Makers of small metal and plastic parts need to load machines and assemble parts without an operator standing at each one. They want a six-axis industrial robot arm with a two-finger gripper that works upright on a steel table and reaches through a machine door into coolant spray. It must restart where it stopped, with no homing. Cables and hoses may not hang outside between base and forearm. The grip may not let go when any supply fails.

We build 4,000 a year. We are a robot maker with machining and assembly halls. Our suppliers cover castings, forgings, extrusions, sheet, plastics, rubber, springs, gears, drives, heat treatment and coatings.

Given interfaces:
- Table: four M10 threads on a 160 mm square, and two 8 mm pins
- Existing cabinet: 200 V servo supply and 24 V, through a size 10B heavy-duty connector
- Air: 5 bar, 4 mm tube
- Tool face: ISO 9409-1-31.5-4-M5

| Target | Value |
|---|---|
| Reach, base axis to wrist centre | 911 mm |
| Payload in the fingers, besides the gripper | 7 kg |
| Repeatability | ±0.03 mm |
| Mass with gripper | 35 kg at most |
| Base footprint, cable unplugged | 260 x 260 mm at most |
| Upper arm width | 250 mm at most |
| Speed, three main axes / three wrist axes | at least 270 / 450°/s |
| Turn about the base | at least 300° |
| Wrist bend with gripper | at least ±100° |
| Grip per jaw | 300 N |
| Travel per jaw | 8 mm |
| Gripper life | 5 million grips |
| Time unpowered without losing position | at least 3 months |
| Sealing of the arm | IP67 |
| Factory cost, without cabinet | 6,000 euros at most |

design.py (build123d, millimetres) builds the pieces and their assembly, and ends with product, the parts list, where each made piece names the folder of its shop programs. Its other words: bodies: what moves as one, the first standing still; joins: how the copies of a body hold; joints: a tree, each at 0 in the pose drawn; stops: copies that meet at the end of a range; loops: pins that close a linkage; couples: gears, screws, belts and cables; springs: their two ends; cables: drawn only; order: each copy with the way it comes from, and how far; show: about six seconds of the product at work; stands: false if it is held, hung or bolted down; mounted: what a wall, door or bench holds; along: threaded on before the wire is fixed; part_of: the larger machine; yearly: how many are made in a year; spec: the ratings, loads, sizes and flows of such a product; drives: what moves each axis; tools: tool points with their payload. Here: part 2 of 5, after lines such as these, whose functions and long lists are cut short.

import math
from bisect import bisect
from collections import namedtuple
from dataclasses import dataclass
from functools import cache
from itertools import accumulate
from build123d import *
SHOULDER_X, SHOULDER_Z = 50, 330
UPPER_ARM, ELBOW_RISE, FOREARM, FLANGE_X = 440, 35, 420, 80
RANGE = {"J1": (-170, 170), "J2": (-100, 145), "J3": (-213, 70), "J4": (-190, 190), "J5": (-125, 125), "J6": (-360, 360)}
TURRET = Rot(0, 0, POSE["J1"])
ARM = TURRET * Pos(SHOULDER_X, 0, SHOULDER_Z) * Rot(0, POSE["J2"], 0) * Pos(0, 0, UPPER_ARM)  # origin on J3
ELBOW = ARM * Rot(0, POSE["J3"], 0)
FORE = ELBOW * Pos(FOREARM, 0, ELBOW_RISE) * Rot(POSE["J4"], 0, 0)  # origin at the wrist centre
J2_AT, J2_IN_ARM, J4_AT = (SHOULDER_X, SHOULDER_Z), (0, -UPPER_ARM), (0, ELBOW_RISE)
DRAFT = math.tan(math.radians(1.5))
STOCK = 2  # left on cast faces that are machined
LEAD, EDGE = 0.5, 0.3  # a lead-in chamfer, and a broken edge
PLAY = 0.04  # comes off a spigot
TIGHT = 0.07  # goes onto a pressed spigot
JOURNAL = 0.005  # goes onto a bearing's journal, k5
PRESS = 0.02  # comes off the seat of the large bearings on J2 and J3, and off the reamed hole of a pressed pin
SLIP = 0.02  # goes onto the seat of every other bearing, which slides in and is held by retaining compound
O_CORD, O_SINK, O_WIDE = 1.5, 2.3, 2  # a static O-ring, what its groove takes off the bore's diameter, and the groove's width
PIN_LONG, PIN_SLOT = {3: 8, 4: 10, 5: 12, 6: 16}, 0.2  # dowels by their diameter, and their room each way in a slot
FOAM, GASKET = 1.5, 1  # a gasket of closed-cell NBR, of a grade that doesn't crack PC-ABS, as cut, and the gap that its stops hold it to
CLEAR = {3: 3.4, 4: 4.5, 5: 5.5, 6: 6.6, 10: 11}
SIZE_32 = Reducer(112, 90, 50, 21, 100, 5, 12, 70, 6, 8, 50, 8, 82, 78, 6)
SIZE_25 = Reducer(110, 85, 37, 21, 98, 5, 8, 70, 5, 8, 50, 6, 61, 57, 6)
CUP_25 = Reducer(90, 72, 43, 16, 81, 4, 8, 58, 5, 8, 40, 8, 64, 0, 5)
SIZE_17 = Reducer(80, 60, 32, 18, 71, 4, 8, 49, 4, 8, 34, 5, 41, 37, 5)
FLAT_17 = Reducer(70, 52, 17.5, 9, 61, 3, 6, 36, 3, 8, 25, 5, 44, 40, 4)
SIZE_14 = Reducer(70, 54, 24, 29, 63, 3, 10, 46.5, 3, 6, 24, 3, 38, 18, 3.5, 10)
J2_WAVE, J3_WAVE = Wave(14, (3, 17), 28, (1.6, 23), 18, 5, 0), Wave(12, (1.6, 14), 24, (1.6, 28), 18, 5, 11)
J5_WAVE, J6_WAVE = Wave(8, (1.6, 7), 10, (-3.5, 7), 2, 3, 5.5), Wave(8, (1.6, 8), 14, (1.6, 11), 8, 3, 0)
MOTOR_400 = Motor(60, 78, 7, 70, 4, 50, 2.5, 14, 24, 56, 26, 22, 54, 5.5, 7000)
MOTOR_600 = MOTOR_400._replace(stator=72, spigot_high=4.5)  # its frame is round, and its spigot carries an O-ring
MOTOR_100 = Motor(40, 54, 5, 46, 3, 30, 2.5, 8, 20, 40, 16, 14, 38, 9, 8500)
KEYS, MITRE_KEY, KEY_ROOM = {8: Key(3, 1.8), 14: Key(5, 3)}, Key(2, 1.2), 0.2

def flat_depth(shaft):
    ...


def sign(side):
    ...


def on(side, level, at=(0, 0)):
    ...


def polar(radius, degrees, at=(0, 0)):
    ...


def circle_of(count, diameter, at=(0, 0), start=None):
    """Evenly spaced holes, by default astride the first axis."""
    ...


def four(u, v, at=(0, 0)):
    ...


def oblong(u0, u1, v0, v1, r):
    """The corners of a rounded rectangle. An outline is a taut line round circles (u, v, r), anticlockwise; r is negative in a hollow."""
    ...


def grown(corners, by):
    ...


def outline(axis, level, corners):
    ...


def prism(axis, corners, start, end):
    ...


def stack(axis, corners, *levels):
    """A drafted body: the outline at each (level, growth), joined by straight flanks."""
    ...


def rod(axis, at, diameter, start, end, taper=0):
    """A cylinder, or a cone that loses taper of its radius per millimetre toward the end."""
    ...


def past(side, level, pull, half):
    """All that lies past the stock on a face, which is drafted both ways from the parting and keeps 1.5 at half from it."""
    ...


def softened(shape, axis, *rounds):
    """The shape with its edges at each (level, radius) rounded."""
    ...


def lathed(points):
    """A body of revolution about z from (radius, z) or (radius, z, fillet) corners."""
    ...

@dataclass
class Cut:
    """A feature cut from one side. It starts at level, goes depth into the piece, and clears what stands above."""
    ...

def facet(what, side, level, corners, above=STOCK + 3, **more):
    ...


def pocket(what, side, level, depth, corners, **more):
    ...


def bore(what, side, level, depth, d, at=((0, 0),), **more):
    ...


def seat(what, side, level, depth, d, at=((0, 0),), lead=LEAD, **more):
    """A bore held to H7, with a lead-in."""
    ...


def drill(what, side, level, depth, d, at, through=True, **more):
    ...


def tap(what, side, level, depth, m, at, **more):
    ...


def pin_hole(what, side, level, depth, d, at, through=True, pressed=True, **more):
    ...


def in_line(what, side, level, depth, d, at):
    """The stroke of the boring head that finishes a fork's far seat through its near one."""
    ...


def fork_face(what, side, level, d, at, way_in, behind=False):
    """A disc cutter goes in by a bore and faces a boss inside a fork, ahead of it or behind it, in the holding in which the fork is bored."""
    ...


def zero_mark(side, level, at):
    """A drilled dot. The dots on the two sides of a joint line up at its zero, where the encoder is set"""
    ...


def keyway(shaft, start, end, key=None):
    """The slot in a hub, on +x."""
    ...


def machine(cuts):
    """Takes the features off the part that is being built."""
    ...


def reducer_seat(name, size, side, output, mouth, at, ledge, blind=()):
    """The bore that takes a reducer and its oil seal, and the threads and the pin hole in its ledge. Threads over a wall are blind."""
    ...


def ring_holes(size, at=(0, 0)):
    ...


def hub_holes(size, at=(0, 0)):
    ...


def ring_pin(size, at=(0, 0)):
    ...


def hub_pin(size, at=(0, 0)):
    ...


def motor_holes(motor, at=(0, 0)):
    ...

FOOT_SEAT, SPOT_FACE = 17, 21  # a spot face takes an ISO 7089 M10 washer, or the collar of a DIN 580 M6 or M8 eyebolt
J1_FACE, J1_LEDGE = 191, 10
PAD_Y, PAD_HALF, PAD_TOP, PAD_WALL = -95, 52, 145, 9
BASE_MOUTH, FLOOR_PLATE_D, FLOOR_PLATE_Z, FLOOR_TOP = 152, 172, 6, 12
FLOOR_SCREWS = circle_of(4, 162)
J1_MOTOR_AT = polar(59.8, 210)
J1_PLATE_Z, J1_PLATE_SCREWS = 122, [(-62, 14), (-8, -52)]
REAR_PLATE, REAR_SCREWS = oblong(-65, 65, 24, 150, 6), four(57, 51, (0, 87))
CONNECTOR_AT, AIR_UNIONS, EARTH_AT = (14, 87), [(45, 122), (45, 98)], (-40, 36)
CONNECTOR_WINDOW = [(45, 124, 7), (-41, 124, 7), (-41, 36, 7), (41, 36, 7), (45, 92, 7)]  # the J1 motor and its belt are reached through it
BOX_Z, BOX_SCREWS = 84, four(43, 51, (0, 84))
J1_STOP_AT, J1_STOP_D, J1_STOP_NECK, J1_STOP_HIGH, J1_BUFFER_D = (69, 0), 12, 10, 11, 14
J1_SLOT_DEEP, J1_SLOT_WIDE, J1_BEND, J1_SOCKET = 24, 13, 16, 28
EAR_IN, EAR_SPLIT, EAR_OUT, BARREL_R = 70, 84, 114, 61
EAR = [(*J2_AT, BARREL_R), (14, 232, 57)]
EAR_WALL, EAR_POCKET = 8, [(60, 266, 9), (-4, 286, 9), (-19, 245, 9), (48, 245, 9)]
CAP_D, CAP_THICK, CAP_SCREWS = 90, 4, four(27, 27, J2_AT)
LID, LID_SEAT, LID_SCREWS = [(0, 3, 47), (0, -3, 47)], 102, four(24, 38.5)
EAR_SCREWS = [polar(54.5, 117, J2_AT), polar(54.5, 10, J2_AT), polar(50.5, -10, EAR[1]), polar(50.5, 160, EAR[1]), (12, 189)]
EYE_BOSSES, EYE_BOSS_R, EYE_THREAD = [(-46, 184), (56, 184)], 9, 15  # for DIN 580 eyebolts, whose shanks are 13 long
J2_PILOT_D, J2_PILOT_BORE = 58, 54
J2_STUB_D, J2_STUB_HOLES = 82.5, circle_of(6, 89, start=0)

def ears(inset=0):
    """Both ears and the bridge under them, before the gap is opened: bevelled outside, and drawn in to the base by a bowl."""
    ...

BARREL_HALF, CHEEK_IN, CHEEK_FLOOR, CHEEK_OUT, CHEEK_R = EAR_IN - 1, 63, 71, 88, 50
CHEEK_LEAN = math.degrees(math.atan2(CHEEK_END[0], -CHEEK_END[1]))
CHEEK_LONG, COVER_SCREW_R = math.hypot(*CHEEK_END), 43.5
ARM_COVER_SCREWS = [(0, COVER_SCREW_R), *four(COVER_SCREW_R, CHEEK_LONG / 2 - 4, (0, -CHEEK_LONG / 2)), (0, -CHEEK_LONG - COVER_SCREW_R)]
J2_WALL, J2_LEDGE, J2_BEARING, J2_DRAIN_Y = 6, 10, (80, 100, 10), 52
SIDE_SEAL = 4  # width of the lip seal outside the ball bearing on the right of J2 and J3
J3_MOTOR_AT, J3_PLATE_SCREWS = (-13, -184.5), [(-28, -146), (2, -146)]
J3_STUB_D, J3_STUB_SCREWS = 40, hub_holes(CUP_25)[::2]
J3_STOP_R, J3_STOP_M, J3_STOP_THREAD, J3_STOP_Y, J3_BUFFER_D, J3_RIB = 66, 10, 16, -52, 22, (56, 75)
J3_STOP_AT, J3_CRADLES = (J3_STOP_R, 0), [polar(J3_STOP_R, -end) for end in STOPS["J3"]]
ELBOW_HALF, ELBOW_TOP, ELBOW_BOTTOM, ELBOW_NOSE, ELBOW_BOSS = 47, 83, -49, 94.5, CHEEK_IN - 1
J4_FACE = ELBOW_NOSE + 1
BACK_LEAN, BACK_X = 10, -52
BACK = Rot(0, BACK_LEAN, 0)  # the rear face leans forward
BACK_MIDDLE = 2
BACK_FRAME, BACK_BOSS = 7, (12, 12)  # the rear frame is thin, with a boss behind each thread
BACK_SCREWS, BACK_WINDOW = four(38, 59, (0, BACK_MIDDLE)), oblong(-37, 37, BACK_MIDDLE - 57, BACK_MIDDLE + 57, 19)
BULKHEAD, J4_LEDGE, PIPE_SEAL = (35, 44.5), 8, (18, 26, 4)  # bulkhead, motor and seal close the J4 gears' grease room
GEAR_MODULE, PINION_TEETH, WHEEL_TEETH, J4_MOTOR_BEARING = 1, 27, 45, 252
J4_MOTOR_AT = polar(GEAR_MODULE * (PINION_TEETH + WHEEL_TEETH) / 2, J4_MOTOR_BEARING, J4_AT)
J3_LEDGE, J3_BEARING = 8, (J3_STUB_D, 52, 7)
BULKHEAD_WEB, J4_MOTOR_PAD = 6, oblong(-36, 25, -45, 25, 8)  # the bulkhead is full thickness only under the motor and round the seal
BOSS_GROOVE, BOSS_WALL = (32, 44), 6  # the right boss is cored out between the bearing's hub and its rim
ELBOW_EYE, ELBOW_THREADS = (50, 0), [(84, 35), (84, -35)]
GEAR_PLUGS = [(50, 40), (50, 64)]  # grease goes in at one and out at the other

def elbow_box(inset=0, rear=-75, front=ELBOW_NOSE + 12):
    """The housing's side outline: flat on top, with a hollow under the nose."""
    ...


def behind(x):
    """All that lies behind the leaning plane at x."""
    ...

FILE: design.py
@cache
def elbow_skin():
    with BuildPart() as skin:
        add(elbow_box())
        add(stack("Y", [(0, 0, CHEEK_R)], (-ELBOW_BOSS - STOCK, -0.1), (0, ELBOW_BOSS * DRAFT), (ELBOW_BOSS + STOCK, -0.1)))
        fillet(skin.edges(Select.NEW), 5)
        add(lathed([(0, 35), (38, 35), (50, 72, 40), (50.5, ELBOW_NOSE + 8), (0, ELBOW_NOSE + 8)]).moved(on("+X", 0, J4_AT))
            & prism("Z", oblong(0, 120, -60, 60, 5), -6, ELBOW_TOP - 7))  # swell round the J4 reducer
        add(rod("Y", J3_STOP_AT, J3_BUFFER_D + 1, 5 - ELBOW_HALF, J3_STOP_Y - 1.5, 4 * DRAFT))
        add([past("-X", BACK_X, "Y", ELBOW_HALF).moved(BACK), past("+X", ELBOW_NOSE, "Y", ELBOW_HALF)], mode=Mode.SUBTRACT)
    return skin.part


@cache
def elbow_core():
    j3_ledge, j4_ledge = CHEEK_IN - CUP_25.length, J4_FACE - SIZE_17.length
    with BuildPart() as core:
        add(elbow_box(4, front=j4_ledge + 30))
        add([rod("X", at, BACK_BOSS[0], BACK_X, BACK_X + BACK_BOSS[1]).moved(BACK) for at in BACK_SCREWS], mode=Mode.SUBTRACT)
        add([behind(BACK_X + BACK_FRAME), prism("X", oblong(-70, 70, -70, 100, 5), j4_ledge - J4_LEDGE, 130),
             prism("X", oblong(-70, 70, -70, 100, 5), BULKHEAD[1] - BULKHEAD_WEB, BULKHEAD[1])], mode=Mode.SUBTRACT)
        add([prism("X", J4_MOTOR_PAD, BULKHEAD[0] - STOCK, BULKHEAD[1]), rod("X", J4_AT, PIPE_SEAL[1] + 10, BULKHEAD[0] - STOCK, BULKHEAD[1])], mode=Mode.SUBTRACT)
        add([rod("Y", (0, 0), 2 * CHEEK_R + 1, j3_ledge - J3_LEDGE, 70), rod("Z", ELBOW_EYE, 22, ELBOW_TOP, ELBOW_TOP - EYE_THREAD - 6.5, DRAFT)], mode=Mode.SUBTRACT)
        add([rod("Y", at, 14, -ELBOW_HALF, 8 - ELBOW_HALF) for at in GEAR_PLUGS], mode=Mode.SUBTRACT)
        add(stack("X", BACK_WINDOW, (BACK_X + 14, 0), (BACK_X - 22, 1)).moved(BACK) - rod("Y", (0, 0), 2 * CHEEK_R + 1, j3_ledge - J3_LEDGE, 70))
        add(lathed([(0, 20), (25, 20), (25, j3_ledge + STOCK), (CUP_25.od / 2 - 3, j3_ledge + STOCK, 3), (CUP_25.od / 2 - STOCK, 85),
                    (0, 85)]).moved(on("+Y", 0)))
        (hub, rim_r), floor = BOSS_GROOVE, ELBOW_BOSS - BOSS_WALL
        add(lathed([(0, 36), (rim_r, 36), (rim_r, floor, 3), (hub, floor, 3), (hub, ELBOW_HALF, 2), (23, ELBOW_HALF), (23.8, 85), (0, 85)]).moved(on("-Y", 0))
            - prism("Z", oblong(BULKHEAD[1] - BULKHEAD_WEB, 60, -ELBOW_HALF, 0, 0), -70, 70))
        add(lathed([(0, 20), (11, 20), (11, BULKHEAD[1]), (26, BULKHEAD[1]), (26, j4_ledge + STOCK), (SIZE_17.od / 2 - 3, j4_ledge + STOCK, 3),
                    (SIZE_17.od / 2 - STOCK, 118), (0, 118)]).moved(on("+X", 0, J4_AT)))
    return core.part


ELBOW_CUTS = [
    facet("left boss", "+Y", ELBOW_BOSS, [(0, 0, CHEEK_R + 6)]),
    *reducer_seat("J3", CUP_25, "+Y", CHEEK_IN, ELBOW_BOSS, (0, 0), J3_LEDGE, [(x, z) for x, z in ring_holes(CUP_25) if x > BULKHEAD[0]]),
    facet("right boss", "-Y", -ELBOW_BOSS, [(0, 0, CHEEK_R + 6)]),
    seat("J3 bearing seat", "-Y", -ELBOW_BOSS, J3_BEARING[2] + SIDE_SEAL, J3_BEARING[1] - PRESS, cored=44),
    bore("seat of the stop bolt", "-Y", J3_STOP_Y, 0, J3_BUFFER_D + 2, [J3_STOP_AT], above=STOCK + 1),
    tap("stop bolt thread", "-Y", J3_STOP_Y, J3_STOP_THREAD + 2.5, J3_STOP_M, [J3_STOP_AT]),
    tap("grease holes", "-Y", -ELBOW_HALF, 8, 4, GEAR_PLUGS, through=True, above=1),
    facet("nose", "+X", ELBOW_NOSE, oblong(-65, 65, -30, 100, 10)),
    *reducer_seat("J4", SIZE_17, "+X", J4_FACE, ELBOW_NOSE, J4_AT, J4_LEDGE),
    seat("seat of the pipe's seal", "+X", BULKHEAD[1], PIPE_SEAL[2] + 0.5, PIPE_SEAL[1], [J4_AT], cored=20),
    tap("threads for the user's equipment", "+Z", ELBOW_TOP - 0.3, 8, 4, ELBOW_THREADS, above=1),
    zero_mark("+Z", ELBOW_TOP + 0.6, (ELBOW_NOSE - 4, 0)),
    zero_mark("+Z", CHEEK_R, (0, ELBOW_BOSS - 4)),
    bore("eyebolt seat", "+Z", ELBOW_TOP, 0, SPOT_FACE, [ELBOW_EYE], above=1),
    tap("eyebolt thread", "+Z", ELBOW_TOP, EYE_THREAD, 8, [ELBOW_EYE]),
    pocket("face for the J4 motor", "-X", BULKHEAD[0], 0, [(*at, 10) for at in four(12.5, 12.5, J4_MOTOR_AT)], above=STOCK + 2),
    seat("pilot of the J4 motor", "-X", BULKHEAD[0], MOTOR_100.shaft_length + 0.3, MOTOR_100.spigot, [J4_MOTOR_AT]),
    tap("J4 motor threads", "-X", BULKHEAD[0], BULKHEAD[1] - BULKHEAD[0], MOTOR_100.m, motor_holes(MOTOR_100, J4_MOTOR_AT), through=True),
    facet("cover face", "-X", BACK_X, oblong(-62, 62, -85, 90, 10), frame=BACK),
    tap("cover threads", "-X", BACK_X, 8, 4, BACK_SCREWS, frame=BACK),
]


def make_elbow_housing():
    with BuildPart() as elbow:
        add(elbow_skin())
        add(elbow_core(), mode=Mode.SUBTRACT)
        machine(ELBOW_CUTS)
    return elbow.part


# ---------------------------------------------------------------- forearm
FORE_REAR, FORE_SEAM, FORE_HALF, FORE_HIGH, TIP_R = J4_FACE - FOREARM, -241, 44, 48, 40
FORK_IN, FORK_FLOOR, WRIST_R = 30.5, 35.5, 39.5
FORE_KNEE, FORE_WALL, FORE_BACK_WALL = -118, 4, 10
FORE_SIDE = [(0, 0, TIP_R), (FORE_KNEE, FORE_HIGH - 30, 30), (FORE_REAR - 12, FORE_HIGH - 2, 2), (FORE_REAR - 12, 2 - FORE_HIGH, 2),
             (FORE_KNEE, 30 - FORE_HIGH, 30)]
FORE_SCREWS = [(34, 0), (-3, 35.2), (-3, -35.2), (-119, 42), (-119, -42), (-235, 42), (-235, -42)]
LINK_X, LINK_HOLES = (FORE_REAR + FORE_SEAM) / 2, four(35.5, 42)
LINK_SCREWS = [(LINK_X + x, z) for x, z in LINK_HOLES]
J5_MOTOR_X, J6_MOTOR_X, POST_Y, POST_SPAN, POST_Z = -174, -111, 31, 26.5, 19.5
NECK_X, NECK_CLEAR, J5_BEARING = 41, 38, J3_BEARING
J5_LIP_D, J5_SIDE_SEAL, J5_BEARING_Y, J5_RING_D = 46, (40, 50, 3), 34.5, 64  # the right arm's bore steps down from bearing to seal to lip
PORT_PLATE, PORT_SEAT, PORT_SCREWS = oblong(-222, -106, -27, 27, 5), FORE_HIGH - 2.5, four(52, 21, (-164, 0))
PORT_WINDOW, FORE_BUSH = oblong(-208, -120, -19, 19, 5), (14.2, 18, 5)
# A straight driver reaches the J4 output screws through the root of the fork, before the wrist goes in. Plugs then close the holes.
DRIVER_D, DRIVER_FROM, DRIVER_TO, DRIVER_PLUG_X = 8, -36, -82, (-50, -66)
# The two holes in each trough start on cast flats, square to the drill, and a pad inside backs them.
TROUGH_HOLES, DRIVER_FLAT_D, DRIVER_PAD_R, DRIVER_PAD_THICK = (hub_holes(SIZE_17)[1:3], hub_holes(SIZE_17)[5:7]), 11, 9, 6


@cache
def forearm_skin():
    half = FORE_HALF + STOCK
    with BuildPart() as skin:
        add(stack("Y", FORE_SIDE, (-half, -0.1), (0, half * DRAFT - 0.1), (half, -0.1)))
        add(past("-X", FORE_REAR, "Y", FORE_HALF), mode=Mode.SUBTRACT)
    return skin.part


@cache
def forearm_gap_core():
    """The fork's gap, and the two troughs that the output ring swings into."""
    bend = RANGE["J5"][1]
    with BuildPart() as core:
        add(prism("Y", [(0, 0, WRIST_R + 5), (40, -60, 5), (40, 60, 5)], -FORK_IN - 1, FORK_IN + 1))
        add([rod("Y", (0, 0), d, (FORK_IN + 3) * side, (FORK_IN - 1.5) * side, 0.4) for side, d in ((1, FLAT_17.hub + 3), (-1, 2 * TIP_R - 4))],
            mode=Mode.SUBTRACT)
        add([lathed([(0, NECK_X - 0.7), (NECK_CLEAR, NECK_X - 0.7, 1.5), (NECK_CLEAR + 1, 105), (0, 105)]).moved(Rot(0, way * bend, 0) * on("+X", 0))
             for way in (1, -1)])
        add([(rod("X", (0, 0), SIZE_14.od, 20, NECK_X + 2) & prism("Z", oblong(0, 60, -WRIST_R + 11, WRIST_R - 11, 1), -40, 40)).moved(Rot(0, way * bend, 0))
             for way in (1, -1)])
        add([(rod("X", (0, 0), 2 * NECK_CLEAR - 1, NECK_X - 3.5, NECK_X + 2) & prism("Z", oblong(0, 60, -FORK_IN - 1, FORK_IN + 1, 1), -40, 40)).moved(Rot(0, way * bend, 0))
             for way in (1, -1)])
        sweep = Face(Wire.make_polygon([(NECK_X - 0.5, -36.8, 0), (70, -36.8, 0), (70, 36.8, 0), (NECK_X - 0.5, 36.8, 0)]))
        add(Solid.revolve(sweep.rotate(Axis.Y, -bend), 2 * bend, Axis.Y))
        add([rod("X", at, DRIVER_FLAT_D, DRIVER_PLUG_X[1], DRIVER_PLUG_X[0], -DRAFT) for pair in TROUGH_HOLES for at in pair])
    return core.part


@cache
def forearm_core():
    inner, front = FORE_HIGH - FORE_WALL, -87
    with BuildPart() as core:
        add(stack("Y", [(-61, 0, 6), (front - 4, inner - 10, 6), (FORE_KNEE - 4, inner - 6, 6), (FORE_REAR + FORE_BACK_WALL + 8, inner - 6, 6),
                        (FORE_REAR + FORE_BACK_WALL + 8, 6 - inner, 6), (FORE_KNEE - 4, 6 - inner, 6), (front - 4, 10 - inner, 6)],
                  (-33, -0.4), (0, 0.4), (33, -0.4)))
        add(prism("Z", oblong(-228, -100, -33, 33, 4), inner - 3, 60), mode=Mode.SUBTRACT)  # land of the port plate
        add([prism("X", [(*at, DRIVER_PAD_R) for at in pair], DRIVER_PLUG_X[1] - DRIVER_PAD_THICK, DRIVER_PLUG_X[0]) for pair in TROUGH_HOLES], mode=Mode.SUBTRACT)
        add(stack("Z", PORT_WINDOW, (inner - 6, 0), (FORE_HIGH + 15, 0.6)))
        for side in (1, -1):
            add(stack("Y", oblong(FORE_REAR + FORE_BACK_WALL + 1.5, FORE_SEAM - 12, -35, 35, 8), (25 * side, 0), ((FORE_HALF + 20) * side, 1)))
            add(stack("Y", oblong(FORE_SEAM + 9, -76, -34.5, 34.5, 10), ((POST_Y + 1.5) * side, 0), ((FORE_HALF + 20) * side, 0.8)))
            add(stack("Y", oblong(FORE_SEAM + 10, front - 0.5, -34, 34, 9), (25 * side, 0), ((POST_Y + 3) * side, 0.2)))
            add(rod("Y", (0, 0), (FLAT_17.pilot if side > 0 else J5_LIP_D) - 4, (FORK_IN - 1.5) * side, (FORE_HALF + 18) * side, -DRAFT))
            channel = stack("Y", oblong(-90, -10, -15.5, 15.5, 3), ((FORK_FLOOR + 1.5) * side, 0), ((FORE_HALF + 19) * side, 0.7))
            add(channel if side > 0 else channel - rod("Y", (0, 0), J5_RING_D, -FORK_IN, -J5_BEARING_Y - J5_BEARING[2]))  # the belt runs over the bearing's ring
        for x, side in ((J5_MOTOR_X, 1), (J6_MOTOR_X, -1)):
            add([stack("Y", oblong(x + way * POST_SPAN - 4.5, x + way * POST_SPAN + 4.5, *ends, 3), ((POST_Y - 9) * side, 0.3), ((POST_Y + 1.5) * side, 0))
                 for way in (1, -1) for ends in ((POST_Z - 5, 50), (-50, 5 - POST_Z))], mode=Mode.SUBTRACT)
    return core.part


def fork_cuts(side, motor_x, *pivot):
    way, name = sign(side), "left" if side == "+Y" else "right"
    return [facet(f"{name} cover face", side, FORE_HALF * way, oblong(FORE_REAR - 15, 55, -62, 62, 10)),
            *pivot,
            pocket(f"{name} motor plate seat", side, POST_Y * way, 0, oblong(motor_x - 34, motor_x + 34, -27, 27, 5), above=FORE_HALF - POST_Y),
            tap(f"{name} motor plate threads", side, POST_Y * way, 9, 4, four(POST_SPAN, POST_Z, (motor_x, 0)), through=True),
            tap(f"{name} cover threads", side, FORE_HALF * way, 8.2, 4, FORE_SCREWS + LINK_SCREWS)]


FOREARM_CUTS = [
    *fork_cuts("+Y", J5_MOTOR_X, bore("recess for the J5 carrier", "+Y", FORE_HALF, FORE_HALF - FORK_FLOOR, 53),
               seat("pilot of the J5 carrier", "+Y", FORK_FLOOR, FORK_FLOOR - FORK_IN + 1.5, FLAT_17.pilot, through=True, lined=True),
               drill("J5 output holes", "+Y", FORK_FLOOR, FORK_FLOOR - FORK_IN + 1.5, CLEAR[3], hub_holes(FLAT_17)),
               pin_hole("J5 hub pin hole", "+Y", FORK_FLOOR, FORK_FLOOR - FORK_IN + 1.5, FLAT_17.hub_m, hub_pin(FLAT_17), pressed=False)),
    Cut("seats of the J4 output screws", "pocket", "+Y", FORE_HALF, FORE_HALF + 30,
        corners=oblong(FORE_REAR + FORE_BACK_WALL, FORE_REAR + FORE_BACK_WALL + 18, -36, 36, 8)),
    *fork_cuts("-Y", J6_MOTOR_X, seat("J5 bearing seat", "-Y", -FORE_HALF, FORE_HALF - J5_BEARING_Y, J5_BEARING[1] + SLIP, cored=42),
               seat("seat of the J5 seal", "-Y", -J5_BEARING_Y, J5_SIDE_SEAL[2], J5_SIDE_SEAL[1], lead=EDGE, cored=42),
               bore("lip behind the J5 seal", "-Y", J5_SIDE_SEAL[2] - J5_BEARING_Y, 2.5, J5_LIP_D, cored=42, through=True),
               in_line("pilot of the J5 carrier", "-Y", FORK_IN - 1.5, FORK_FLOOR - FORK_IN + 1.5, FLAT_17.pilot, (0, 0)),
               fork_face("inner face of the right arm", "-Y", -FORK_IN, 2 * TIP_R - 4, (0, 0), J5_LIP_D, behind=True),
               fork_face("face for the J5 hub", "-Y", FORK_IN, FLAT_17.hub + 2, (0, 0), FLAT_17.pilot)),
    facet("rear face", "-X", FORE_REAR, oblong(-60, 60, -62, 62, 10)),
    seat("seat of the J4 pipe", "-X", FORE_REAR, 5, SIZE_17.pilot),
    bore("cable way", "-X", FORE_REAR + 5, FORE_BACK_WALL - 3, FORE_BUSH[1]),
    drill("J4 output holes", "-X", FORE_REAR, FORE_BACK_WALL + 2, CLEAR[4], hub_holes(SIZE_17)),
    pin_hole("J4 hub pin hole", "-X", FORE_REAR, PIN_LONG[4] - 4 + LEAD, SIZE_17.hub_m, hub_pin(SIZE_17), through=False),
    drill("ways for the driver", "+X", DRIVER_FROM, DRIVER_FROM - DRIVER_TO, DRIVER_D, hub_holes(SIZE_17), above=10, jig=True),
    pocket("port plate seat", "+Z", PORT_SEAT, 0, grown(PORT_PLATE, 0.5), above=8),
    tap("port plate threads", "+Z", PORT_SEAT, 6, 4, PORT_SCREWS, through=True),
    zero_mark("+Z", FORE_HIGH + 1.1, (FORE_REAR + 4, 0)),
    zero_mark("+Z", TIP_R + 0.2, (0, FORK_IN + 3)),
]


def make_forearm():
    with BuildPart() as forearm:
        add(forearm_skin())
        add(forearm_gap_core(), mode=Mode.SUBTRACT)
        add(forearm_core(), mode=Mode.SUBTRACT)
        machine(FOREARM_CUTS)
    return forearm.part


# ---------------------------------------------------------------- wrist housing
WRIST_HALF, NECK_FACE, NECK_BLEND = FORK_IN - 1, 48, 10
J5_LEDGE, J6_BEARING, CARRIER_SCREWS = 7, (10, 22, 6), circle_of(6, 32)
J6_SPIGOT, BEVEL_BACK, J6_CARRIER_SEAT, J6_CARRIER_ROOM, WRIST_ROOM = 50, 22.5, 25, J5_BEARING[0] + 0.1, 18
J6_BACK = NECK_FACE - SIZE_14.spigot
J6_FACE = J6_BACK + SIZE_14.length
PLUGS = [(0, WRIST_R - 1.5), (34, 31)]  # x, height of the spot face: one serves the gears and the J5 reducer, one the J6 reducer
GREASE_Z = 15.5


@cache
def wrist_skin():
    half = WRIST_HALF + 1.5
    with BuildPart() as skin:
        add(rod("Y", (0, 0), 2 * WRIST_R - 2, -50, 50).rotate(Axis.Y, 180))
        add(rod("X", (0, 0), SIZE_14.od - 3, 8, 50))
        fillet(skin.edges(Select.NEW), NECK_BLEND)
        add(prism("Z", oblong(0, NECK_X + 1, 0.3 - WRIST_HALF, WRIST_HALF - 0.3, 2), -45, 45), mode=Mode.INTERSECT)
        add(stack("Y", [(0, 0, WRIST_R - 0.8)], (-half, -0.1), (0, 0.7), (half, -0.1)))
        add(stack("Y", [(0, 0, WRIST_R + 0.4)], (-9, -1.5), (-7, 0), (0, 0.3), (12, 0), (14, -0.5), (20, -0.7), (21, -1.5)))  # band, and a lower step beside it
        add(lathed([(0, NECK_X - 1.5), (SIZE_14.od / 2, NECK_X + 0.5), (SIZE_14.od / 2, NECK_FACE + 4), (0, NECK_FACE + 4)]).moved(on("+X", 0))
            - past("+X", NECK_FACE, "Y", SIZE_14.od / 2))
    return skin.part


@cache
def wrist_core():
    ledge = FORK_IN - FLAT_17.length
    with BuildPart() as core:
        add(lathed([(0, -48), (11, -48), (10.4, -WRIST_ROOM), (33.5, -WRIST_ROOM, 4), (33.5, ledge - J5_LEDGE, 3), (17, ledge - J5_LEDGE), (17, ledge + 1.5),
                    (FLAT_17.od / 2 - 2, ledge + 1.5, 2), (FLAT_17.od / 2 - 1.5, 48), (0, 48)]).moved(on("+Y", 0)))
        add(rod("X", (0, 0), 30, BEVEL_BACK - 3, 45) & prism("Z", oblong(0, 60, -30, ledge - 1, 1), -30, 30), mode=Mode.SUBTRACT)
        add([rod("X", (0, 0), 17, 10, NECK_FACE), rod("X", (0, 0), 40, NECK_FACE - 2, 70, -DRAFT)])
    return core.part


WRIST_CUTS = [
    bore("left face", "+Y", WRIST_HALF, 0, 2 * WRIST_R + 2, above=2.5, cored=64),
    *reducer_seat("J5", FLAT_17, "+Y", FORK_IN, WRIST_HALF, (0, 0), J5_LEDGE),
    in_line("pilot of the J6 carrier", "+Y", -WRIST_ROOM, J6_CARRIER_SEAT - WRIST_ROOM, FLAT_17.pilot, (0, 0)),
    bore("right face", "-Y", -WRIST_HALF, 0, 2 * WRIST_R + 2, above=2.5, cored=20),
    seat("room for the J6 carrier and its O-ring", "-Y", -WRIST_HALF, WRIST_HALF - J6_CARRIER_SEAT, J6_CARRIER_ROOM, cored=20),
    seat("pilot of the J6 carrier", "-Y", -J6_CARRIER_SEAT, J6_CARRIER_SEAT - WRIST_ROOM + 1, FLAT_17.pilot, lead=EDGE, cored=20, through=True, lined=True),
    tap("J6 carrier threads", "-Y", -J6_CARRIER_SEAT, J6_CARRIER_SEAT - WRIST_ROOM, 3, CARRIER_SCREWS, through=True),
    facet("neck face", "+X", NECK_FACE, [(0, 0, 45)]),
    seat("pilot of the J6 reducer", "+X", NECK_FACE, SIZE_14.spigot, J6_SPIGOT),
    bore("way for the bevel gear", "+X", J6_BACK, J6_BACK - 15, 20),
    seat("J6 bearing seat", "+X", J6_BACK, J6_BACK - BEVEL_BACK, J6_BEARING[1] + SLIP, cored=20),
    tap("J6 ring threads", "+X", NECK_FACE, 8.5, 3, ring_holes(SIZE_14)),
    pin_hole("J6 ring pin hole", "+X", NECK_FACE, PIN_LONG[3] - 3 + LEAD, SIZE_14.ring_m, ring_pin(SIZE_14), through=False),
    zero_mark("+Z", WRIST_R - 0.7, (0, WRIST_HALF - 3)),
    *[cut for x, z in PLUGS
      for cut in (bore("spot face of a grease plug", "+Z", z, 0, 14, [(x, 0)], above=5), tap("grease hole", "+Z", z, 6, 4, [(x, 0)], through=x == 0))],
    drill("grease passage", "+Z", PLUGS[1][1], PLUGS[1][1] - GREASE_Z + 1, 3, [(PLUGS[1][0], 0)], through=False),
    drill("grease passage to the J6 reducer", "+X", J6_BACK, J6_BACK - PLUGS[1][0] + 2, 2.5, [(0, GREASE_Z)], through=False),
]


def make_wrist_housing():
    with BuildPart() as wrist:
        add(wrist_skin())
        add(wrist_core(), mode=Mode.SUBTRACT)
        machine(WRIST_CUTS)
    return wrist.part


# ---------------------------------------------------------------- covers
# Each is a shell: its outside with the screw recesses, and the room under it. The seat is z = 0, and z points outward.
COVER_WALL, COVER_RIM, COVER_SEAT, RECESS_R = 3, 2, 4, 4.4
STOP_D, BULGE = 6.6, 0.2  # a stop round each screw passes through the gasket, which is cut back by what it bulges
# In a moulded cover the stop is a flanged brass sleeve, which takes the screw's load from head to casting.
LIMITER_D, LIMITER_FLANGE, KNURL = 6, (8, 0.5), 0.08
Shell = namedtuple("Shell", "outside room screws moulded", defaults=(False,))


def shell(outside, room, screws, toward, high):
    """Sinks each screw in a notch that opens away from its point in toward, and thickens the wall round it."""
    for at, centre in zip(screws, toward):
        notch = [(*at, RECESS_R), (*polar(14, math.degrees(math.atan2(at[1] - centre[1], at[0] - centre[0])), at), RECESS_R)]
        outside -= stack("Z", notch, (COVER_SEAT, 0), (high + 1, high * DRAFT))
        room -= stack("Z", notch, (-2, COVER_WALL - 0.9), (high + 1, COVER_WALL - 0.9 + (high + 3) * DRAFT))
    return Shell(outside, room, screws, True)


def dish(corners, high, slope, radius, inset=0):
    """A drafted tray with an upright rim and a rounded shoulder; with an inset, the room in it."""
    top, back = high - inset, inset * math.hypot(1, slope)
    foot = [(-1, slope - back)] if inset else [(0, 0), (COVER_RIM, -COVER_RIM * DRAFT)]
    return softened(stack("Z", corners, *foot, (top, -slope * top - back)), "Z", (top, radius - inset))


def cover(parts, cuts=()):
    with BuildPart() as part:
        add(parts.outside)
        add(parts.room, mode=Mode.SUBTRACT)
        if parts.moulded:
            add([rod("Z", at, LIMITER_D - KNURL, 0, COVER_SEAT) for at in parts.screws], mode=Mode.SUBTRACT)
        else:
            add([rod("Z", at, STOP_D, 0, -GASKET, DRAFT) for at in parts.screws])
            add([rod("Z", at, CLEAR[4] + 0.1, -GASKET, COVER_SEAT + 1, DRAFT / 2) for at in parts.screws], mode=Mode.SUBTRACT)
        machine(cuts)
    return part.part


def gasket(part):
    """Foam cut to the seat of a cover, and drawn at its free thickness."""
    land = part.faces().filter_by(Plane.XY).filter_by_position(Axis.Z, -0.1, 0.1)[0].moved(Pos(0, 0, -GASKET))
    plain = lambda wire: Wire([Edge.make_spline([e @ (k / 6) for k in range(7)]) if e.geom_type == GeomType.HYPERBOLA else e for e in wire.edges()])
    with BuildPart() as ring:
        extrude(Face(plain(land.outer_wire()).offset_2d(-BULGE), [plain(wire) for wire in land.inner_wires()]), FOAM, dir=(0, 0, 1))
    return ring.part


BOX, BOX_HIGH, BOX_BEVEL = oblong(-50, 50, -58, 58, 13), 44, ((56, 20), (24, 44))  # the upper arm passes over the bevel
ARM_COVER, ARM_COVER_HIGH = [(0, 0, CHEEK_R), (0, -CHEEK_LONG, CHEEK_R)], 24
BACK_COVER, BACK_HIGH = oblong(-46, 46, -67, 67, 9), 14
PLATE_THICK, PANEL_HIGH, PANEL_WALL, PANEL = 3, 10, 2.4, [(-3, 0, 29.5), (-176, 0, 33)]
FORE_SEAT, SOCKET_R, PANEL_THREADS = PLATE_THICK - 1, 5.4, [(-28, 23), (-28, -23)]
PANEL_CUTS = [tap("threads for hose clips", "+Z", PANEL_HIGH, 6, 4, PANEL_THREADS, jig=True)]


def battery_box(inset):
    (y0, z0), (y1, z1) = BOX_BEVEL
    slope, top = (z1 - z0) / (y0 - y1), BOX_HIGH - inset
    drop, back = inset * math.hypot(1, slope), inset * math.hypot(1, 0.12)
    box = stack("Z", BOX, *([(-1, 0.12 - back)] if inset else [(0, 0), (COVER_RIM, -COVER_RIM * DRAFT)]), (top, -0.12 * top - back))
    box -= prism("X", [(y0 + 10, z0 - 10 * slope - drop, 0), (y0 + 10, z1 + 10, 0), (y1 - 10, z1 + 10 * slope - drop, 0)], -60, 60)
    return box.fillet(6 - inset, [e for e in box.edges() if e.bounding_box().min.Z > COVER_RIM + 1])


@cache
def battery_shell():
    screws = [(x, z - BOX_Z) for x, z in BOX_SCREWS]
    return shell(battery_box(0), battery_box(COVER_WALL), screws, [(x / 2, y - math.copysign(abs(x) / 2, y)) for x, y in screws], BOX_HIGH)


@cache
def turret_shell():
    flat = on("-Y", -EAR_SPLIT - GASKET).inverse()
    outside, room = (ears(inset).moved(flat) & prism("Z", oblong(-80, 130, 150, 410, 5), -bool(inset), 40) for inset in (0, COVER_WALL))
    return shell(outside, room, EAR_SCREWS, [J2_AT] * 2 + [EAR[1]] * 2 + [(12, 232)], EAR_OUT - EAR_SPLIT)


@cache
def arm_shell():
    toward = [(0, min(max(y, -CHEEK_LONG), 0)) for x, y in ARM_COVER_SCREWS]
    return shell(*(dish(ARM_COVER, ARM_COVER_HIGH, 0.2, 14, inset) for inset in (0, COVER_WALL)), ARM_COVER_SCREWS, toward, ARM_COVER_HIGH)


@cache
def elbow_shell():
    screws = [(y, z - BACK_MIDDLE) for y, z in BACK_SCREWS]
    return shell(*(dish(BACK_COVER, BACK_HIGH, 0.12, 7, inset) for inset in (0, COVER_WALL)), screws,
                 [(x / 2, y - math.copysign(abs(x) / 2, y)) for x, y in screws], BACK_HIGH)


def flange_plate(corners):
    return softened(stack("Z", corners, (0, 0), (PLATE_THICK, -0.1)), "Z", (PLATE_THICK, 1))


@cache
def forearm_shell():
    plate = flange_plate([*FORE_SIDE[:2], (FORE_SEAM + 2.5, FORE_HIGH - 2, 2), (FORE_SEAM + 2.5, 2 - FORE_HIGH, 2), FORE_SIDE[-1]])
    for x, y in FORE_SCREWS:
        plate -= stack("Z", [(x, y, SOCKET_R), (x + 14 * (y == 0), y + math.copysign(14, y) * (y != 0), SOCKET_R)], (FORE_SEAT, 0), (PLATE_THICK + 1, 0.2))
    panel = softened(stack("Z", PANEL, (1, 0.3), (PANEL_HIGH, -1.5)), "Z", (PANEL_HIGH, 3.5))
    room = softened(stack("Z", PANEL, (-1, 0.7 - PANEL_WALL), (PANEL_HIGH - PANEL_WALL, -1 - PANEL_WALL)), "Z", (PANEL_HIGH - PANEL_WALL, 1.2))
    return Shell(plate + panel, room - [rod("Z", at, 9.5, PANEL_HIGH, 1, 2 * DRAFT) for at in PANEL_THREADS], FORE_SCREWS)

@cache
def link_shell():
    half = FORE_SEAM - LINK_X
    return Shell(flange_plate(oblong(-half, half, -FORE_HIGH, FORE_HIGH, 2)), stack("Z", oblong(-28, 28, -32, 32, 8), (-1, 0.2), (0.8, 0)), LINK_HOLES)


@cache
def make_battery_cover():
    return cover(battery_shell())


@cache
def make_turret_cover():
    return cover(turret_shell())


@cache
def make_arm_cover():
    return cover(arm_shell())


@cache
def make_elbow_cover():
    return cover(elbow_shell())


@cache
def make_forearm_cover():
    return cover(forearm_shell(), PANEL_CUTS)


@cache
def make_link_cover():
    return cover(link_shell())


def make_battery_gasket():
    return gasket(make_battery_cover())


def make_turret_gasket():
    return gasket(make_turret_cover())


def make_arm_gasket():
    return gasket(make_arm_cover())


def make_elbow_gasket():
    return gasket(make_elbow_cover())


def make_forearm_gasket():
    return gasket(make_forearm_cover())


def make_link_gasket():
    return gasket(make_link_cover())


AT_BATTERY_COVER = on("-Y", PAD_Y - GASKET, (0, BOX_Z))
AT_TURRET_COVER = TURRET * on("-Y", -EAR_SPLIT - GASKET)
AT_ARM_COVERS = [ARM * Rot(0, -CHEEK_LEAN, 0) * Rot(0, 0, turn) * on("-Y", -CHEEK_OUT - GASKET) for turn in (180, 0)]
AT_ELBOW_COVER = ELBOW * BACK * on("-X", BACK_X - GASKET, (0, BACK_MIDDLE))
AT_FOREARM_COVERS = [FORE * on(side, sign(side) * (FORE_HALF + GASKET)) for side in ("+Y", "-Y")]
AT_LINK_COVERS = [at * Pos(LINK_X, 0, 0) for at in AT_FOREARM_COVERS]


# ---------------------------------------------------------------- turned pieces
# Outside and inside are lists of (diameter, up to z) from z = 0; cuts are what the mill adds. A keyed bore is broached.
Turned = namedtuple("Turned", "outside inside cuts keyed", defaults=((), False))


def contour(steps, outward):
    """The (radius, z) corners of a row of steps, with every open edge broken; grooves stay sharp."""
    points, starts = [], [0] + [z for d, z in steps]
    for k, (d, end) in enumerate(steps):
        for z, way, other in ((starts[k], 1, k - 1), (end, -1, k + 1)):
            inner = 0 <= other < len(steps)
            rise = (d - steps[other][0]) / 2 * outward if inner else 9
            groove = inner and outward > 0 and 0 < other < len(steps) - 1 and steps[other][0] < min(steps[other - 1][0], steps[other + 1][0])
            size = (EDGE if inner or end - starts[k] < 2 else LEAD) if d and rise > 0.6 and not groove else 0
            points += [(d / 2 - outward * size, z), (d / 2, z + way * size)][::way] if size else [(d / 2, z)]
    return points


def turned(piece):
    with BuildPart() as part:
        with BuildSketch(Plane.XZ):
            Polygon(*contour(piece.outside, 1), *contour(piece.inside, -1)[::-1], align=None)
        revolve(axis=Axis.Z)
        machine(piece.cuts)
        if piece.keyed:
            add(keyway(piece.inside[0][0], 0, piece.inside[0][1]), mode=Mode.SUBTRACT)
    return part.part


def flat_on(diameter, start, end):
    return pocket("flat", "+X", diameter / 2, flat_depth(diameter), oblong(-9, 9, start, end, 5), above=0.5)


def key_outline(key, start, end):
    return [(0, end - key.wide / 2, key.wide / 2), (0, start + key.wide / 2, key.wide / 2)]


def keyseat(shaft, key, start, end):
    return pocket("keyseat", "+X", shaft / 2, key.sunk, key_outline(key, start, end), above=0.5)


def set_screw_hole(m, outside, inside, z):
    return tap("set screw thread", "+X", outside / 2, (outside - inside) / 2 + 0.8, m, [(0, z)], through=True)


# The set screw of a keyed pulley bears on the key. The J3 pulley has none: the bolt through its shaft clamps it.
Pulley = namedtuple("Pulley", "pitch teeth wide collar bore m")
PITCH_LINE = {3: 0.38, 5: 0.57}  # HTD 3M and 5M: the cord over the tips
GROOVE = {3: (1.28, 0.91, 0.26, 1.22), 5: (2.16, 1.6, 0.48, 2.1)}  # depth, radius of root and tips, and half the span between the tips' centres
J1_PULLEY, J3_PULLEY = Pulley(5, 32, 11, 7, 38, 4), Pulley(5, 32, 11, 2, 14, 0)
MOTOR_PULLEY, WRIST_PULLEY = Pulley(5, 26, 11, 7, MOTOR_400.shaft, 4), Pulley(3, 24, 6.8, 2.4, MOTOR_100.shaft, 3)


def tips(pulley):
    return round(pulley.pitch * pulley.teeth / math.pi - 2 * PITCH_LINE[pulley.pitch], 2)


def grooves(pulley, side, level):
    """The HTD outline: a round root between two rounded tips, with flanks that open outward."""
    depth, root, tip, half = GROOVE[pulley.pitch]
    r = tips(pulley) / 2 - PLAY / 2
    turn, middles = math.degrees(math.asin(half / (r - tip))), [360 * (k + 0.5) / pulley.teeth for k in range(pulley.teeth)]
    corners = [corner for at in middles
               for corner in ((*polar(r - tip, at - turn), tip), (*polar(r - depth + root, at), -root), (*polar(r - tip, at + turn), tip))]
    return Cut("belt grooves", "grooves", side, level, pulley.wide, corners=corners)


def set_screw_z(pulley):
    """In the collar, or through a tooth where the collar is only a flange."""
    return pulley.wide + pulley.collar / 2 if pulley.collar > pulley.m else pulley.wide / 2


def pulley_blank(pulley):
    collar, long, z = round(tips(pulley) + 4), pulley.wide + pulley.collar, set_screw_z(pulley)
    holes = [set_screw_hole(pulley.m, collar if z > pulley.wide else tips(pulley), pulley.bore, z)] if pulley.m else []
    return Turned([(tips(pulley), pulley.wide), (collar, long)], [(pulley.bore, long)], [grooves(pulley, "-Z", 0), *holes], pulley.bore in KEYS)


def bolt_holes(level, thick, m, at):
    return drill("screw holes", "+Z", level, thick, CLEAR[m], at)


J1_PIPE_Z, J4_PIPE_X = 124, 28
J1_PIPE = Turned([(27, 61.2), (SIZE_25.pilot - PLAY, J1_FACE - J1_PIPE_Z), (SIZE_25.pilot + TIGHT, 72)], [(23, 72)])
J4_PIPE = Turned([(PIPE_SEAL[0], 62.7), (SIZE_17.pilot - PLAY, J4_FACE - J4_PIPE_X), (SIZE_17.pilot + TIGHT, 72.5)], [(15.4, 72.5)])
J1_STOP_PIN = Turned([(J1_STOP_D + 2 * PRESS, J1_SOCKET + J1_SLOT_DEEP), (J1_STOP_NECK, J1_SOCKET + J1_SLOT_DEEP + J1_STOP_HIGH)],
                     [(0, J1_SOCKET + J1_SLOT_DEEP + J1_STOP_HIGH)])


def grooved(diameter, start, end, play=PLAY):
    """The steps of a spigot up to its end, with the groove for an O-ring from start on."""
    return [(diameter - play, start), (diameter - O_SINK, start + O_WIDE), (diameter - play, end)]


# The pilot centres the J2 hub, and carries the oil room on to the cap. An O-ring seals it in the hub, and another seals the cap in it.
J2_PILOT_IN, J2_PILOT_LONG, CAP_SPIGOT, SPIGOT_O_RING = 6, 45.5, 6, 2
J2_PILOT = Turned([*grooved(SIZE_32.pilot, SPIGOT_O_RING, J2_PILOT_IN + 0.5), (SIZE_32.pilot + TIGHT, J2_PILOT_IN + EAR_WALL), (J2_PILOT_D, J2_PILOT_LONG)],
                  [(42, 18), (J2_PILOT_BORE, J2_PILOT_LONG)])
J2_O_RING, J3_O_RING = 20, 15  # where the groove begins that seals a stub in its casting
J2_STUB_LONG, J2_FLANGE_D, J2_BUSH, J2_COLLAR = 32, 95, (69, 74, 29.5), (76, 2)
J2_STUB = Turned([(J2_BEARING[0] - PLAY / 2, 15), *grooved(J2_STUB_D, J2_O_RING, J2_STUB_LONG - 3), (J2_FLANGE_D, J2_STUB_LONG)],
                 [(J2_BUSH[1], J2_STUB_LONG - J2_COLLAR[1] - 0.5), (J2_COLLAR[0], J2_STUB_LONG)], [bolt_holes(J2_STUB_LONG, 3, 3, J2_STUB_HOLES)])
# The J2 pipe stands still round the turning motor. The harness enters by the notch in its flange, is gripped between pipe and bush, and winds on the pipe.
J2_PIPE_Y, J2_PIPE_D, J2_PIPE_LONG, J2_PIPE_FLANGE, RIBBON_BEARING, NOTCH_HALF = 2, 61, 91, 2, 250, 44
J2_PIPE_HOLES, J2_NOTCH_HOLE = J2_STUB_HOLES[:4] + J2_STUB_HOLES[5:], J2_STUB_HOLES[4]
J2_NOTCH = [(*polar(r, RIBBON_BEARING + way * (NOTCH_HALF - math.degrees(math.asin(4 / r)))), 4) for r, way in ((60, -1), (60, 1), (34.5, 1), (34.5, -1))]
J2_NOTCH.insert(3, (0, 0, 0.1 - J2_PIPE_D / 2))
J2_PIPE = Turned([(J2_PIPE_D, J2_PIPE_LONG - J2_PIPE_FLANGE - J2_COLLAR[1]), (J2_COLLAR[0] - PLAY, J2_PIPE_LONG - J2_PIPE_FLANGE), (J2_FLANGE_D, J2_PIPE_LONG)],
                 [(MOTOR_600.tail + 4, J2_PIPE_LONG)],
                 [pocket("notch for the harness", "+Z", J2_PIPE_LONG, J2_PIPE_FLANGE + J2_COLLAR[1] + 0.5, J2_NOTCH),
                  bolt_holes(J2_PIPE_LONG, J2_PIPE_FLANGE, 3, J2_PIPE_HOLES)])
J3_STUB = Turned([*grooved(J3_STUB_D, J3_O_RING, 20, PLAY / 2), (68, 23)], [(30, 23)], [bolt_holes(23, 3, 4, J3_STUB_SCREWS)])


def carrier_bores(bearing, seal, long):
    """A bearing seat at each end, and behind the inner one the seat of the lip seal that keeps the grease off the belt."""
    return [(bearing[1] + SLIP, bearing[2]), (seal[1], bearing[2] + 0.5 + seal[2]), (seal[1] - 1.5, long - bearing[2]), (bearing[1] + SLIP, long)]


J3_CARRIER_Y, J3_CARRIER_END, J3_BELT_Y, J3_INPUT_BEARING, J3_INPUT_SEAL = 52, 76, 84, (12, 24, 6), (12, 20, 4)
J3_SHAFT_Y, J3_PULLEY_END, J3_KEY = CHEEK_IN - CUP_25.length + J3_WAVE.seat, J3_BELT_Y + J3_PULLEY.wide + J3_PULLEY.collar, (85, 95)
J3_CARRIER = Turned([(CUP_25.pilot - PLAY, CHEEK_FLOOR - J3_CARRIER_Y), (68, 24)], carrier_bores(J3_INPUT_BEARING, J3_INPUT_SEAL, 24),
                    [bolt_holes(24, 5, CUP_25.hub_m, hub_holes(CUP_25))])
J3_SHAFT = Turned([(d, round(y - J3_SHAFT_Y, 2)) for d, y in (
    (J3_WAVE.shaft - PLAY / 2, J3_CARRIER_Y - 1.15), (9, J3_CARRIER_Y), (12 + JOURNAL, J3_CARRIER_END), (15, J3_CARRIER_END + 1), (18, J3_BELT_Y),
    (J3_PULLEY.bore - PLAY / 2, J3_PULLEY_END - 0.5))], [(CLEAR[J3_WAVE.m], J3_PULLEY_END - 0.5 - J3_SHAFT_Y)],
                  [flat_on(J3_WAVE.shaft, -5, 10.5), keyseat(J3_PULLEY.bore, KEYS[J3_PULLEY.bore], *(y - J3_SHAFT_Y for y in J3_KEY))])
CARRIER_Y, CARRIER_LONG, CARRIER_SEAT, WRIST_BELT_Y, WRIST_INPUT_BEARING, WRIST_INPUT_SEAL = BEVEL_BACK, 18.5, 15.5, 42.5, (10, 19, 5), (10, 16, 4)
J5_SHAFT_Y, J5_BOLT_Y, BEVEL_NOSE, MITRE_KEY_AT = FORK_IN - FLAT_17.length + J5_WAVE.seat, 45.5, 7.5, (12, 20)


def wrist_carrier(outside, face, holes):
    return Turned(outside, carrier_bores(WRIST_INPUT_BEARING, WRIST_INPUT_SEAL, CARRIER_LONG),
                  [bore("screw recesses", "+Z", CARRIER_LONG, CARRIER_LONG - CARRIER_SEAT, 6, holes), bolt_holes(CARRIER_SEAT, CARRIER_SEAT - face, 3, holes)])


J5_CARRIER = wrist_carrier([(FLAT_17.pilot - PLAY / 2, FORK_FLOOR - CARRIER_Y), (50, CARRIER_LONG)], FORK_FLOOR - CARRIER_Y, hub_holes(FLAT_17))
# The J6 carrier runs in the J5 bearing and its seal, and goes on into the wrist housing, where its nose centres it and an O-ring seals it.
CARRIER_O_RING = 3.5
J6_CARRIER = wrist_carrier([(FLAT_17.pilot - PLAY / 2, J6_CARRIER_SEAT - CARRIER_Y), *grooved(J5_BEARING[0], CARRIER_O_RING, CARRIER_LONG, PLAY / 2)],
                           J6_CARRIER_SEAT - CARRIER_Y, CARRIER_SCREWS)


def pulley_shaft(start, steps, inside, *cuts):
    """A shaft with the wrist's belt pulley cut on its outer end."""
    end = WRIST_BELT_Y + WRIST_PULLEY.wide
    outside = [*steps, (10 + JOURNAL, CARRIER_Y + CARRIER_LONG), (12.5, WRIST_BELT_Y - 1), (round(tips(WRIST_PULLEY) + 3), WRIST_BELT_Y),
               (tips(WRIST_PULLEY), end)]
    long = round(end - start, 2)
    recess = [bore("recess for the bolt's head", "+Z", long, end - J5_BOLT_Y, 6.5)] * bool(inside)
    return Turned([(d, round(y - start, 2)) for d, y in outside], [(inside, long)], [grooves(WRIST_PULLEY, "+Z", long), *recess, *cuts])


MITRE_KEYSEAT = keyseat(8, MITRE_KEY, *(at - BEVEL_NOSE for at in MITRE_KEY_AT))
J5_SHAFT = pulley_shaft(J5_SHAFT_Y, [(8 - PLAY / 2, 20.2), (10 - PLAY / 2, CARRIER_Y - 1.05), (8, CARRIER_Y)], CLEAR[J5_WAVE.m], flat_on(8, -7, 5.2))
J6_CROSS_SHAFT = pulley_shaft(BEVEL_NOSE, [(8 - PLAY / 2, BEVEL_BACK)], 0, MITRE_KEYSEAT)
J6_SHAFT_LONG = J6_BACK + J6_WAVE.seat - BEVEL_NOSE
J6_SHAFT = Turned([(8 - PLAY / 2, 15), (10 + JOURNAL, 21), (13, 24.5), (10 + JOURNAL, 30.5), (8 - PLAY / 2, J6_SHAFT_LONG)], [(0, J6_SHAFT_LONG)],
                  [MITRE_KEYSEAT, flat_on(8, 31.5, 45), tap("end thread", "+Z", J6_SHAFT_LONG, 8.5, J6_WAVE.m, [(0, 0)])])
SEAL_COVER_X, SEAL_COVER_THICK = J6_BACK + SIZE_14.ring, 6
SEAL_COVER = Turned([(73, SEAL_COVER_THICK)], [(55, 1.5), (52, 1.5 + SIZE_14.seal), (42, SEAL_COVER_THICK)],
                    [bolt_holes(SEAL_COVER_THICK, SEAL_COVER_THICK, 3, ring_holes(SIZE_14)),
                     zero_mark("+Z", SEAL_COVER_THICK, (0, SIZE_14.ring_circle / 2))])  # the flange's pin hole points to it
# The tool face is ISO 9409-1-31.5-4-M5.
ISO_SPIGOT, ISO_RECESS, ISO_HOLES, ISO_PIN, FLANGE_LONG = 40, 20, circle_of(4, 31.5), (-15.75, 0), FLANGE_X - J6_FACE + SIZE_14.pilot_depth
TOOL_FLANGE = Turned([(SIZE_14.pilot - PLAY, 3), (53, 6), (ISO_SPIGOT - PLAY / 2, FLANGE_LONG)], [(0, FLANGE_LONG - 6), (ISO_RECESS, FLANGE_LONG)],
                     [tap("tool threads", "+Z", FLANGE_LONG, 9, 5, ISO_HOLES), drill("pin hole", "+Z", FLANGE_LONG, 6, 5, [ISO_PIN], through=False, fit=True),
                      drill("screw holes", "-Z", 3, 3, CLEAR[3], hub_holes(SIZE_14)), pin_hole("hub pin hole", "-Z", 3, 3, SIZE_14.hub_m, hub_pin(SIZE_14))])
CAP_HOLES, CAP_PLUG = [(x - SHOULDER_X, z - SHOULDER_Z) for x, z in CAP_SCREWS], (0, -21)
CAP_LONG, VENT_M = CAP_SPIGOT + CAP_THICK, 6
SHOULDER_CAP = Turned([*grooved(J2_PILOT_BORE, SPIGOT_O_RING, CAP_SPIGOT), (CAP_D, CAP_LONG)], [(0, CAP_LONG)],
                      [bore("screw recesses", "+Z", CAP_LONG, 2, 9, CAP_HOLES), bolt_holes(CAP_LONG - 2, 2, 4, CAP_HOLES),
                       bore("seat of the vent plug", "+Z", CAP_LONG, 2, 14, [CAP_PLUG]),
                       tap("oil hole", "+Z", CAP_LONG - 2, CAP_LONG - 2, VENT_M, [CAP_PLUG], through=True)])

GEAR_WIDE, GEAR_X, BACKLASH, J4_TUBE = 8, 46, 0.08, (25, 19)
PINION = Turned([(GEAR_MODULE * (PINION_TEETH + 2), GEAR_WIDE), (20, 14)], [(MOTOR_100.shaft, 14)], [set_screw_hole(3, 20, MOTOR_100.shaft, 11)],
                keyed=True)
WHEEL = Turned([(GEAR_MODULE * (WHEEL_TEETH + 2), GEAR_WIDE), (37, 15)], [(J4_TUBE[0], 15)], [set_screw_hole(4, 37, J4_TUBE[0], 11.5)])


def flank(teeth, backlash):
    """(radius, half angle) of an involute tooth of module 1 and 20 degrees, at root, base and two points up to the tip."""
    pitch, base = teeth / 2, teeth / 2 * math.cos(math.radians(20))
    involute = lambda r: math.sqrt(max(r / base, 1) ** 2 - 1) - math.acos(min(base / r, 1))
    half = lambda r: math.degrees((math.pi - backlash) / 2 / teeth + involute(pitch) - involute(r))
    low = max(base, pitch - 1.05)
    return [(r, half(r)) for r in (pitch - 1.25, low, (low + pitch + 1) / 2, pitch + 1)]


def toothed(teeth, points, z):
    """The outline of a wheel with a tooth on +x, from the points of one flank."""
    edges = []
    for k in range(teeth):
        up, down, following = ([Vector(*polar(r, 360 * j / teeth + way * half), z) for r, half in points] for j, way in ((k, -1), (k, 1), (k + 1, -1)))
        edges += [Edge.make_line(up[0], up[1]), Edge.make_three_point_arc(*up[1:]), Edge.make_line(up[3], down[3]), Edge.make_three_point_arc(*down[:0:-1]),
                  Edge.make_line(down[1], down[0]), Edge.make_line(down[0], following[0])]
    return Wire(edges)


def spur_gear(blank, teeth):
    with BuildPart() as gear:
        add(turned(blank))
        spaces = Face(Wire.make_circle(GEAR_MODULE * teeth / 2 + 2), [toothed(teeth, [(GEAR_MODULE * r, half) for r, half in flank(teeth, BACKLASH)], 0)])
        extrude(spaces, GEAR_WIDE, dir=(0, 0, 1), mode=Mode.SUBTRACT)
    return gear.part


def make_j1_pipe():
    return turned(J1_PIPE)


def make_j4_pipe():
    return turned(J4_PIPE)


def make_j1_stop_pin():
    return turned(J1_STOP_PIN)


def make_j2_pipe():
    return turned(J2_PIPE)


def make_j2_pilot():
    return turned(J2_PILOT)


def make_j2_stub():
    return turned(J2_STUB)


def make_j3_stub():
    return turned(J3_STUB)


def make_j3_carrier():
    return turned(J3_CARRIER)


def make_j3_shaft():
    return turned(J3_SHAFT)


def make_j5_carrier():
    return turned(J5_CARRIER)


def make_j6_carrier():
    return turned(J6_CARRIER)


def make_j5_pulley_shaft():
    return turned(J5_SHAFT)


def make_j6_pulley_shaft():
    return turned(J6_CROSS_SHAFT)


def make_j6_shaft():
    return turned(J6_SHAFT)


def make_seal_cover():
    return turned(SEAL_COVER)


def make_tool_flange():
    return turned(TOOL_FLANGE)


def make_shoulder_cap():
    return turned(SHOULDER_CAP)


def make_j1_pulley():
    return turned(pulley_blank(J1_PULLEY))


def make_j3_pulley():
    return turned(pulley_blank(J3_PULLEY))


def make_motor_pulley():
    return turned(pulley_blank(MOTOR_PULLEY))


def make_wrist_motor_pulley():
    return turned(pulley_blank(WRIST_PULLEY))


def make_j4_pinion():
    return spur_gear(PINION, PINION_TEETH)


def make_j4_gear():
    return spur_gear(WHEEL, WHEEL_TEETH)


# ---------------------------------------------------------------- plates
# Openings are outlines cut by the laser; taps are (thread, places), drilled afterwards.
Plate = namedtuple("Plate", "thick corners openings taps", defaults=((), ()))


def round_holes(diameter, places):
    return [[(*at, diameter / 2)] for at in places]


def slots(m, places, bearing):
    """Screw holes drawn out along the belt, to tighten it."""
    return [[(*polar(way * 1.2, bearing, at), CLEAR[m] / 2) for way in (1, -1)] for at in places]


def plate(piece):
    with BuildPart() as part:
        extrude(Face(outline("Z", 0, piece.corners), [outline("Z", 0, opening) for opening in piece.openings]), piece.thick, dir=(0, 0, 1))
        for m, places in piece.taps:
            with Locations(*[(*at, piece.thick) for at in places]):
                Hole(m / 2)
    return part.part


def motor_plate(motor, thick, corners, m, screws, bearing):
    return Plate(thick, corners, round_holes(motor.spigot + 0.3, [(0, 0)]) + slots(m, screws, bearing), [(motor.m, motor_holes(motor))])


J1_EARS = [(x - J1_MOTOR_AT[0], y - J1_MOTOR_AT[1]) for x, y in J1_PLATE_SCREWS]
J3_EARS = [(x - J3_MOTOR_AT[0], J3_MOTOR_AT[1] - z) for x, z in J3_PLATE_SCREWS]
J1_PLATE = motor_plate(MOTOR_400, 5, [(24, 24, 7), (*J1_EARS[0], 10), (-24, 24, 7), (-24, -24, 7), (*J1_EARS[1], 10)], 6, J1_EARS, 210)
J3_PLATE = motor_plate(MOTOR_400, 5, oblong(-30.5, 30.5, -47, 30.5, 8), 5, J3_EARS, 90)
WRIST_PLATE = motor_plate(MOTOR_100, 3, oblong(-33, 33, -25.5, 25.5, 5), 4, four(POST_SPAN, POST_Z), 0)
BOTTOM_PLATE = Plate(2, [(0, 0, FLOOR_PLATE_D / 2)], round_holes(CLEAR[4], FLOOR_SCREWS))
TURRET_LID = Plate(2, LID, round_holes(CLEAR[3], LID_SCREWS))
# The connector has the holes and cut-out of a size 10B bulkhead housing.
CONNECTOR_HOLES, CUT_OUT, UNION_M, SHIM_D = (16, 41.5), oblong(-17.5, 17.5, -32.5, 32.5, 3), 9, 8
CONNECTOR_SCREWS = four(*CONNECTOR_HOLES, CONNECTOR_AT)
CONNECTOR_PLATE = Plate(5, REAR_PLATE, [[(CONNECTOR_AT[0] + y, CONNECTOR_AT[1] + z, r) for y, z, r in CUT_OUT], *round_holes(5, REAR_SCREWS),
                                        *round_holes(UNION_M + 0.3, AIR_UNIONS)],
                        [(4, CONNECTOR_SCREWS + [EARTH_AT])])
CONNECTOR_GASKET = Plate(FOAM, grown(REAR_PLATE, -BULGE), [CONNECTOR_WINDOW, *round_holes(SHIM_D, REAR_SCREWS)])
SOCKET_AT, AIR_PORTS, VALVE_SCREWS = (-141, 0), [(x, y) for x in (-171, -183, -195) for y in (5.5, -5.5)], [(-161, 0), (-203, 0)]
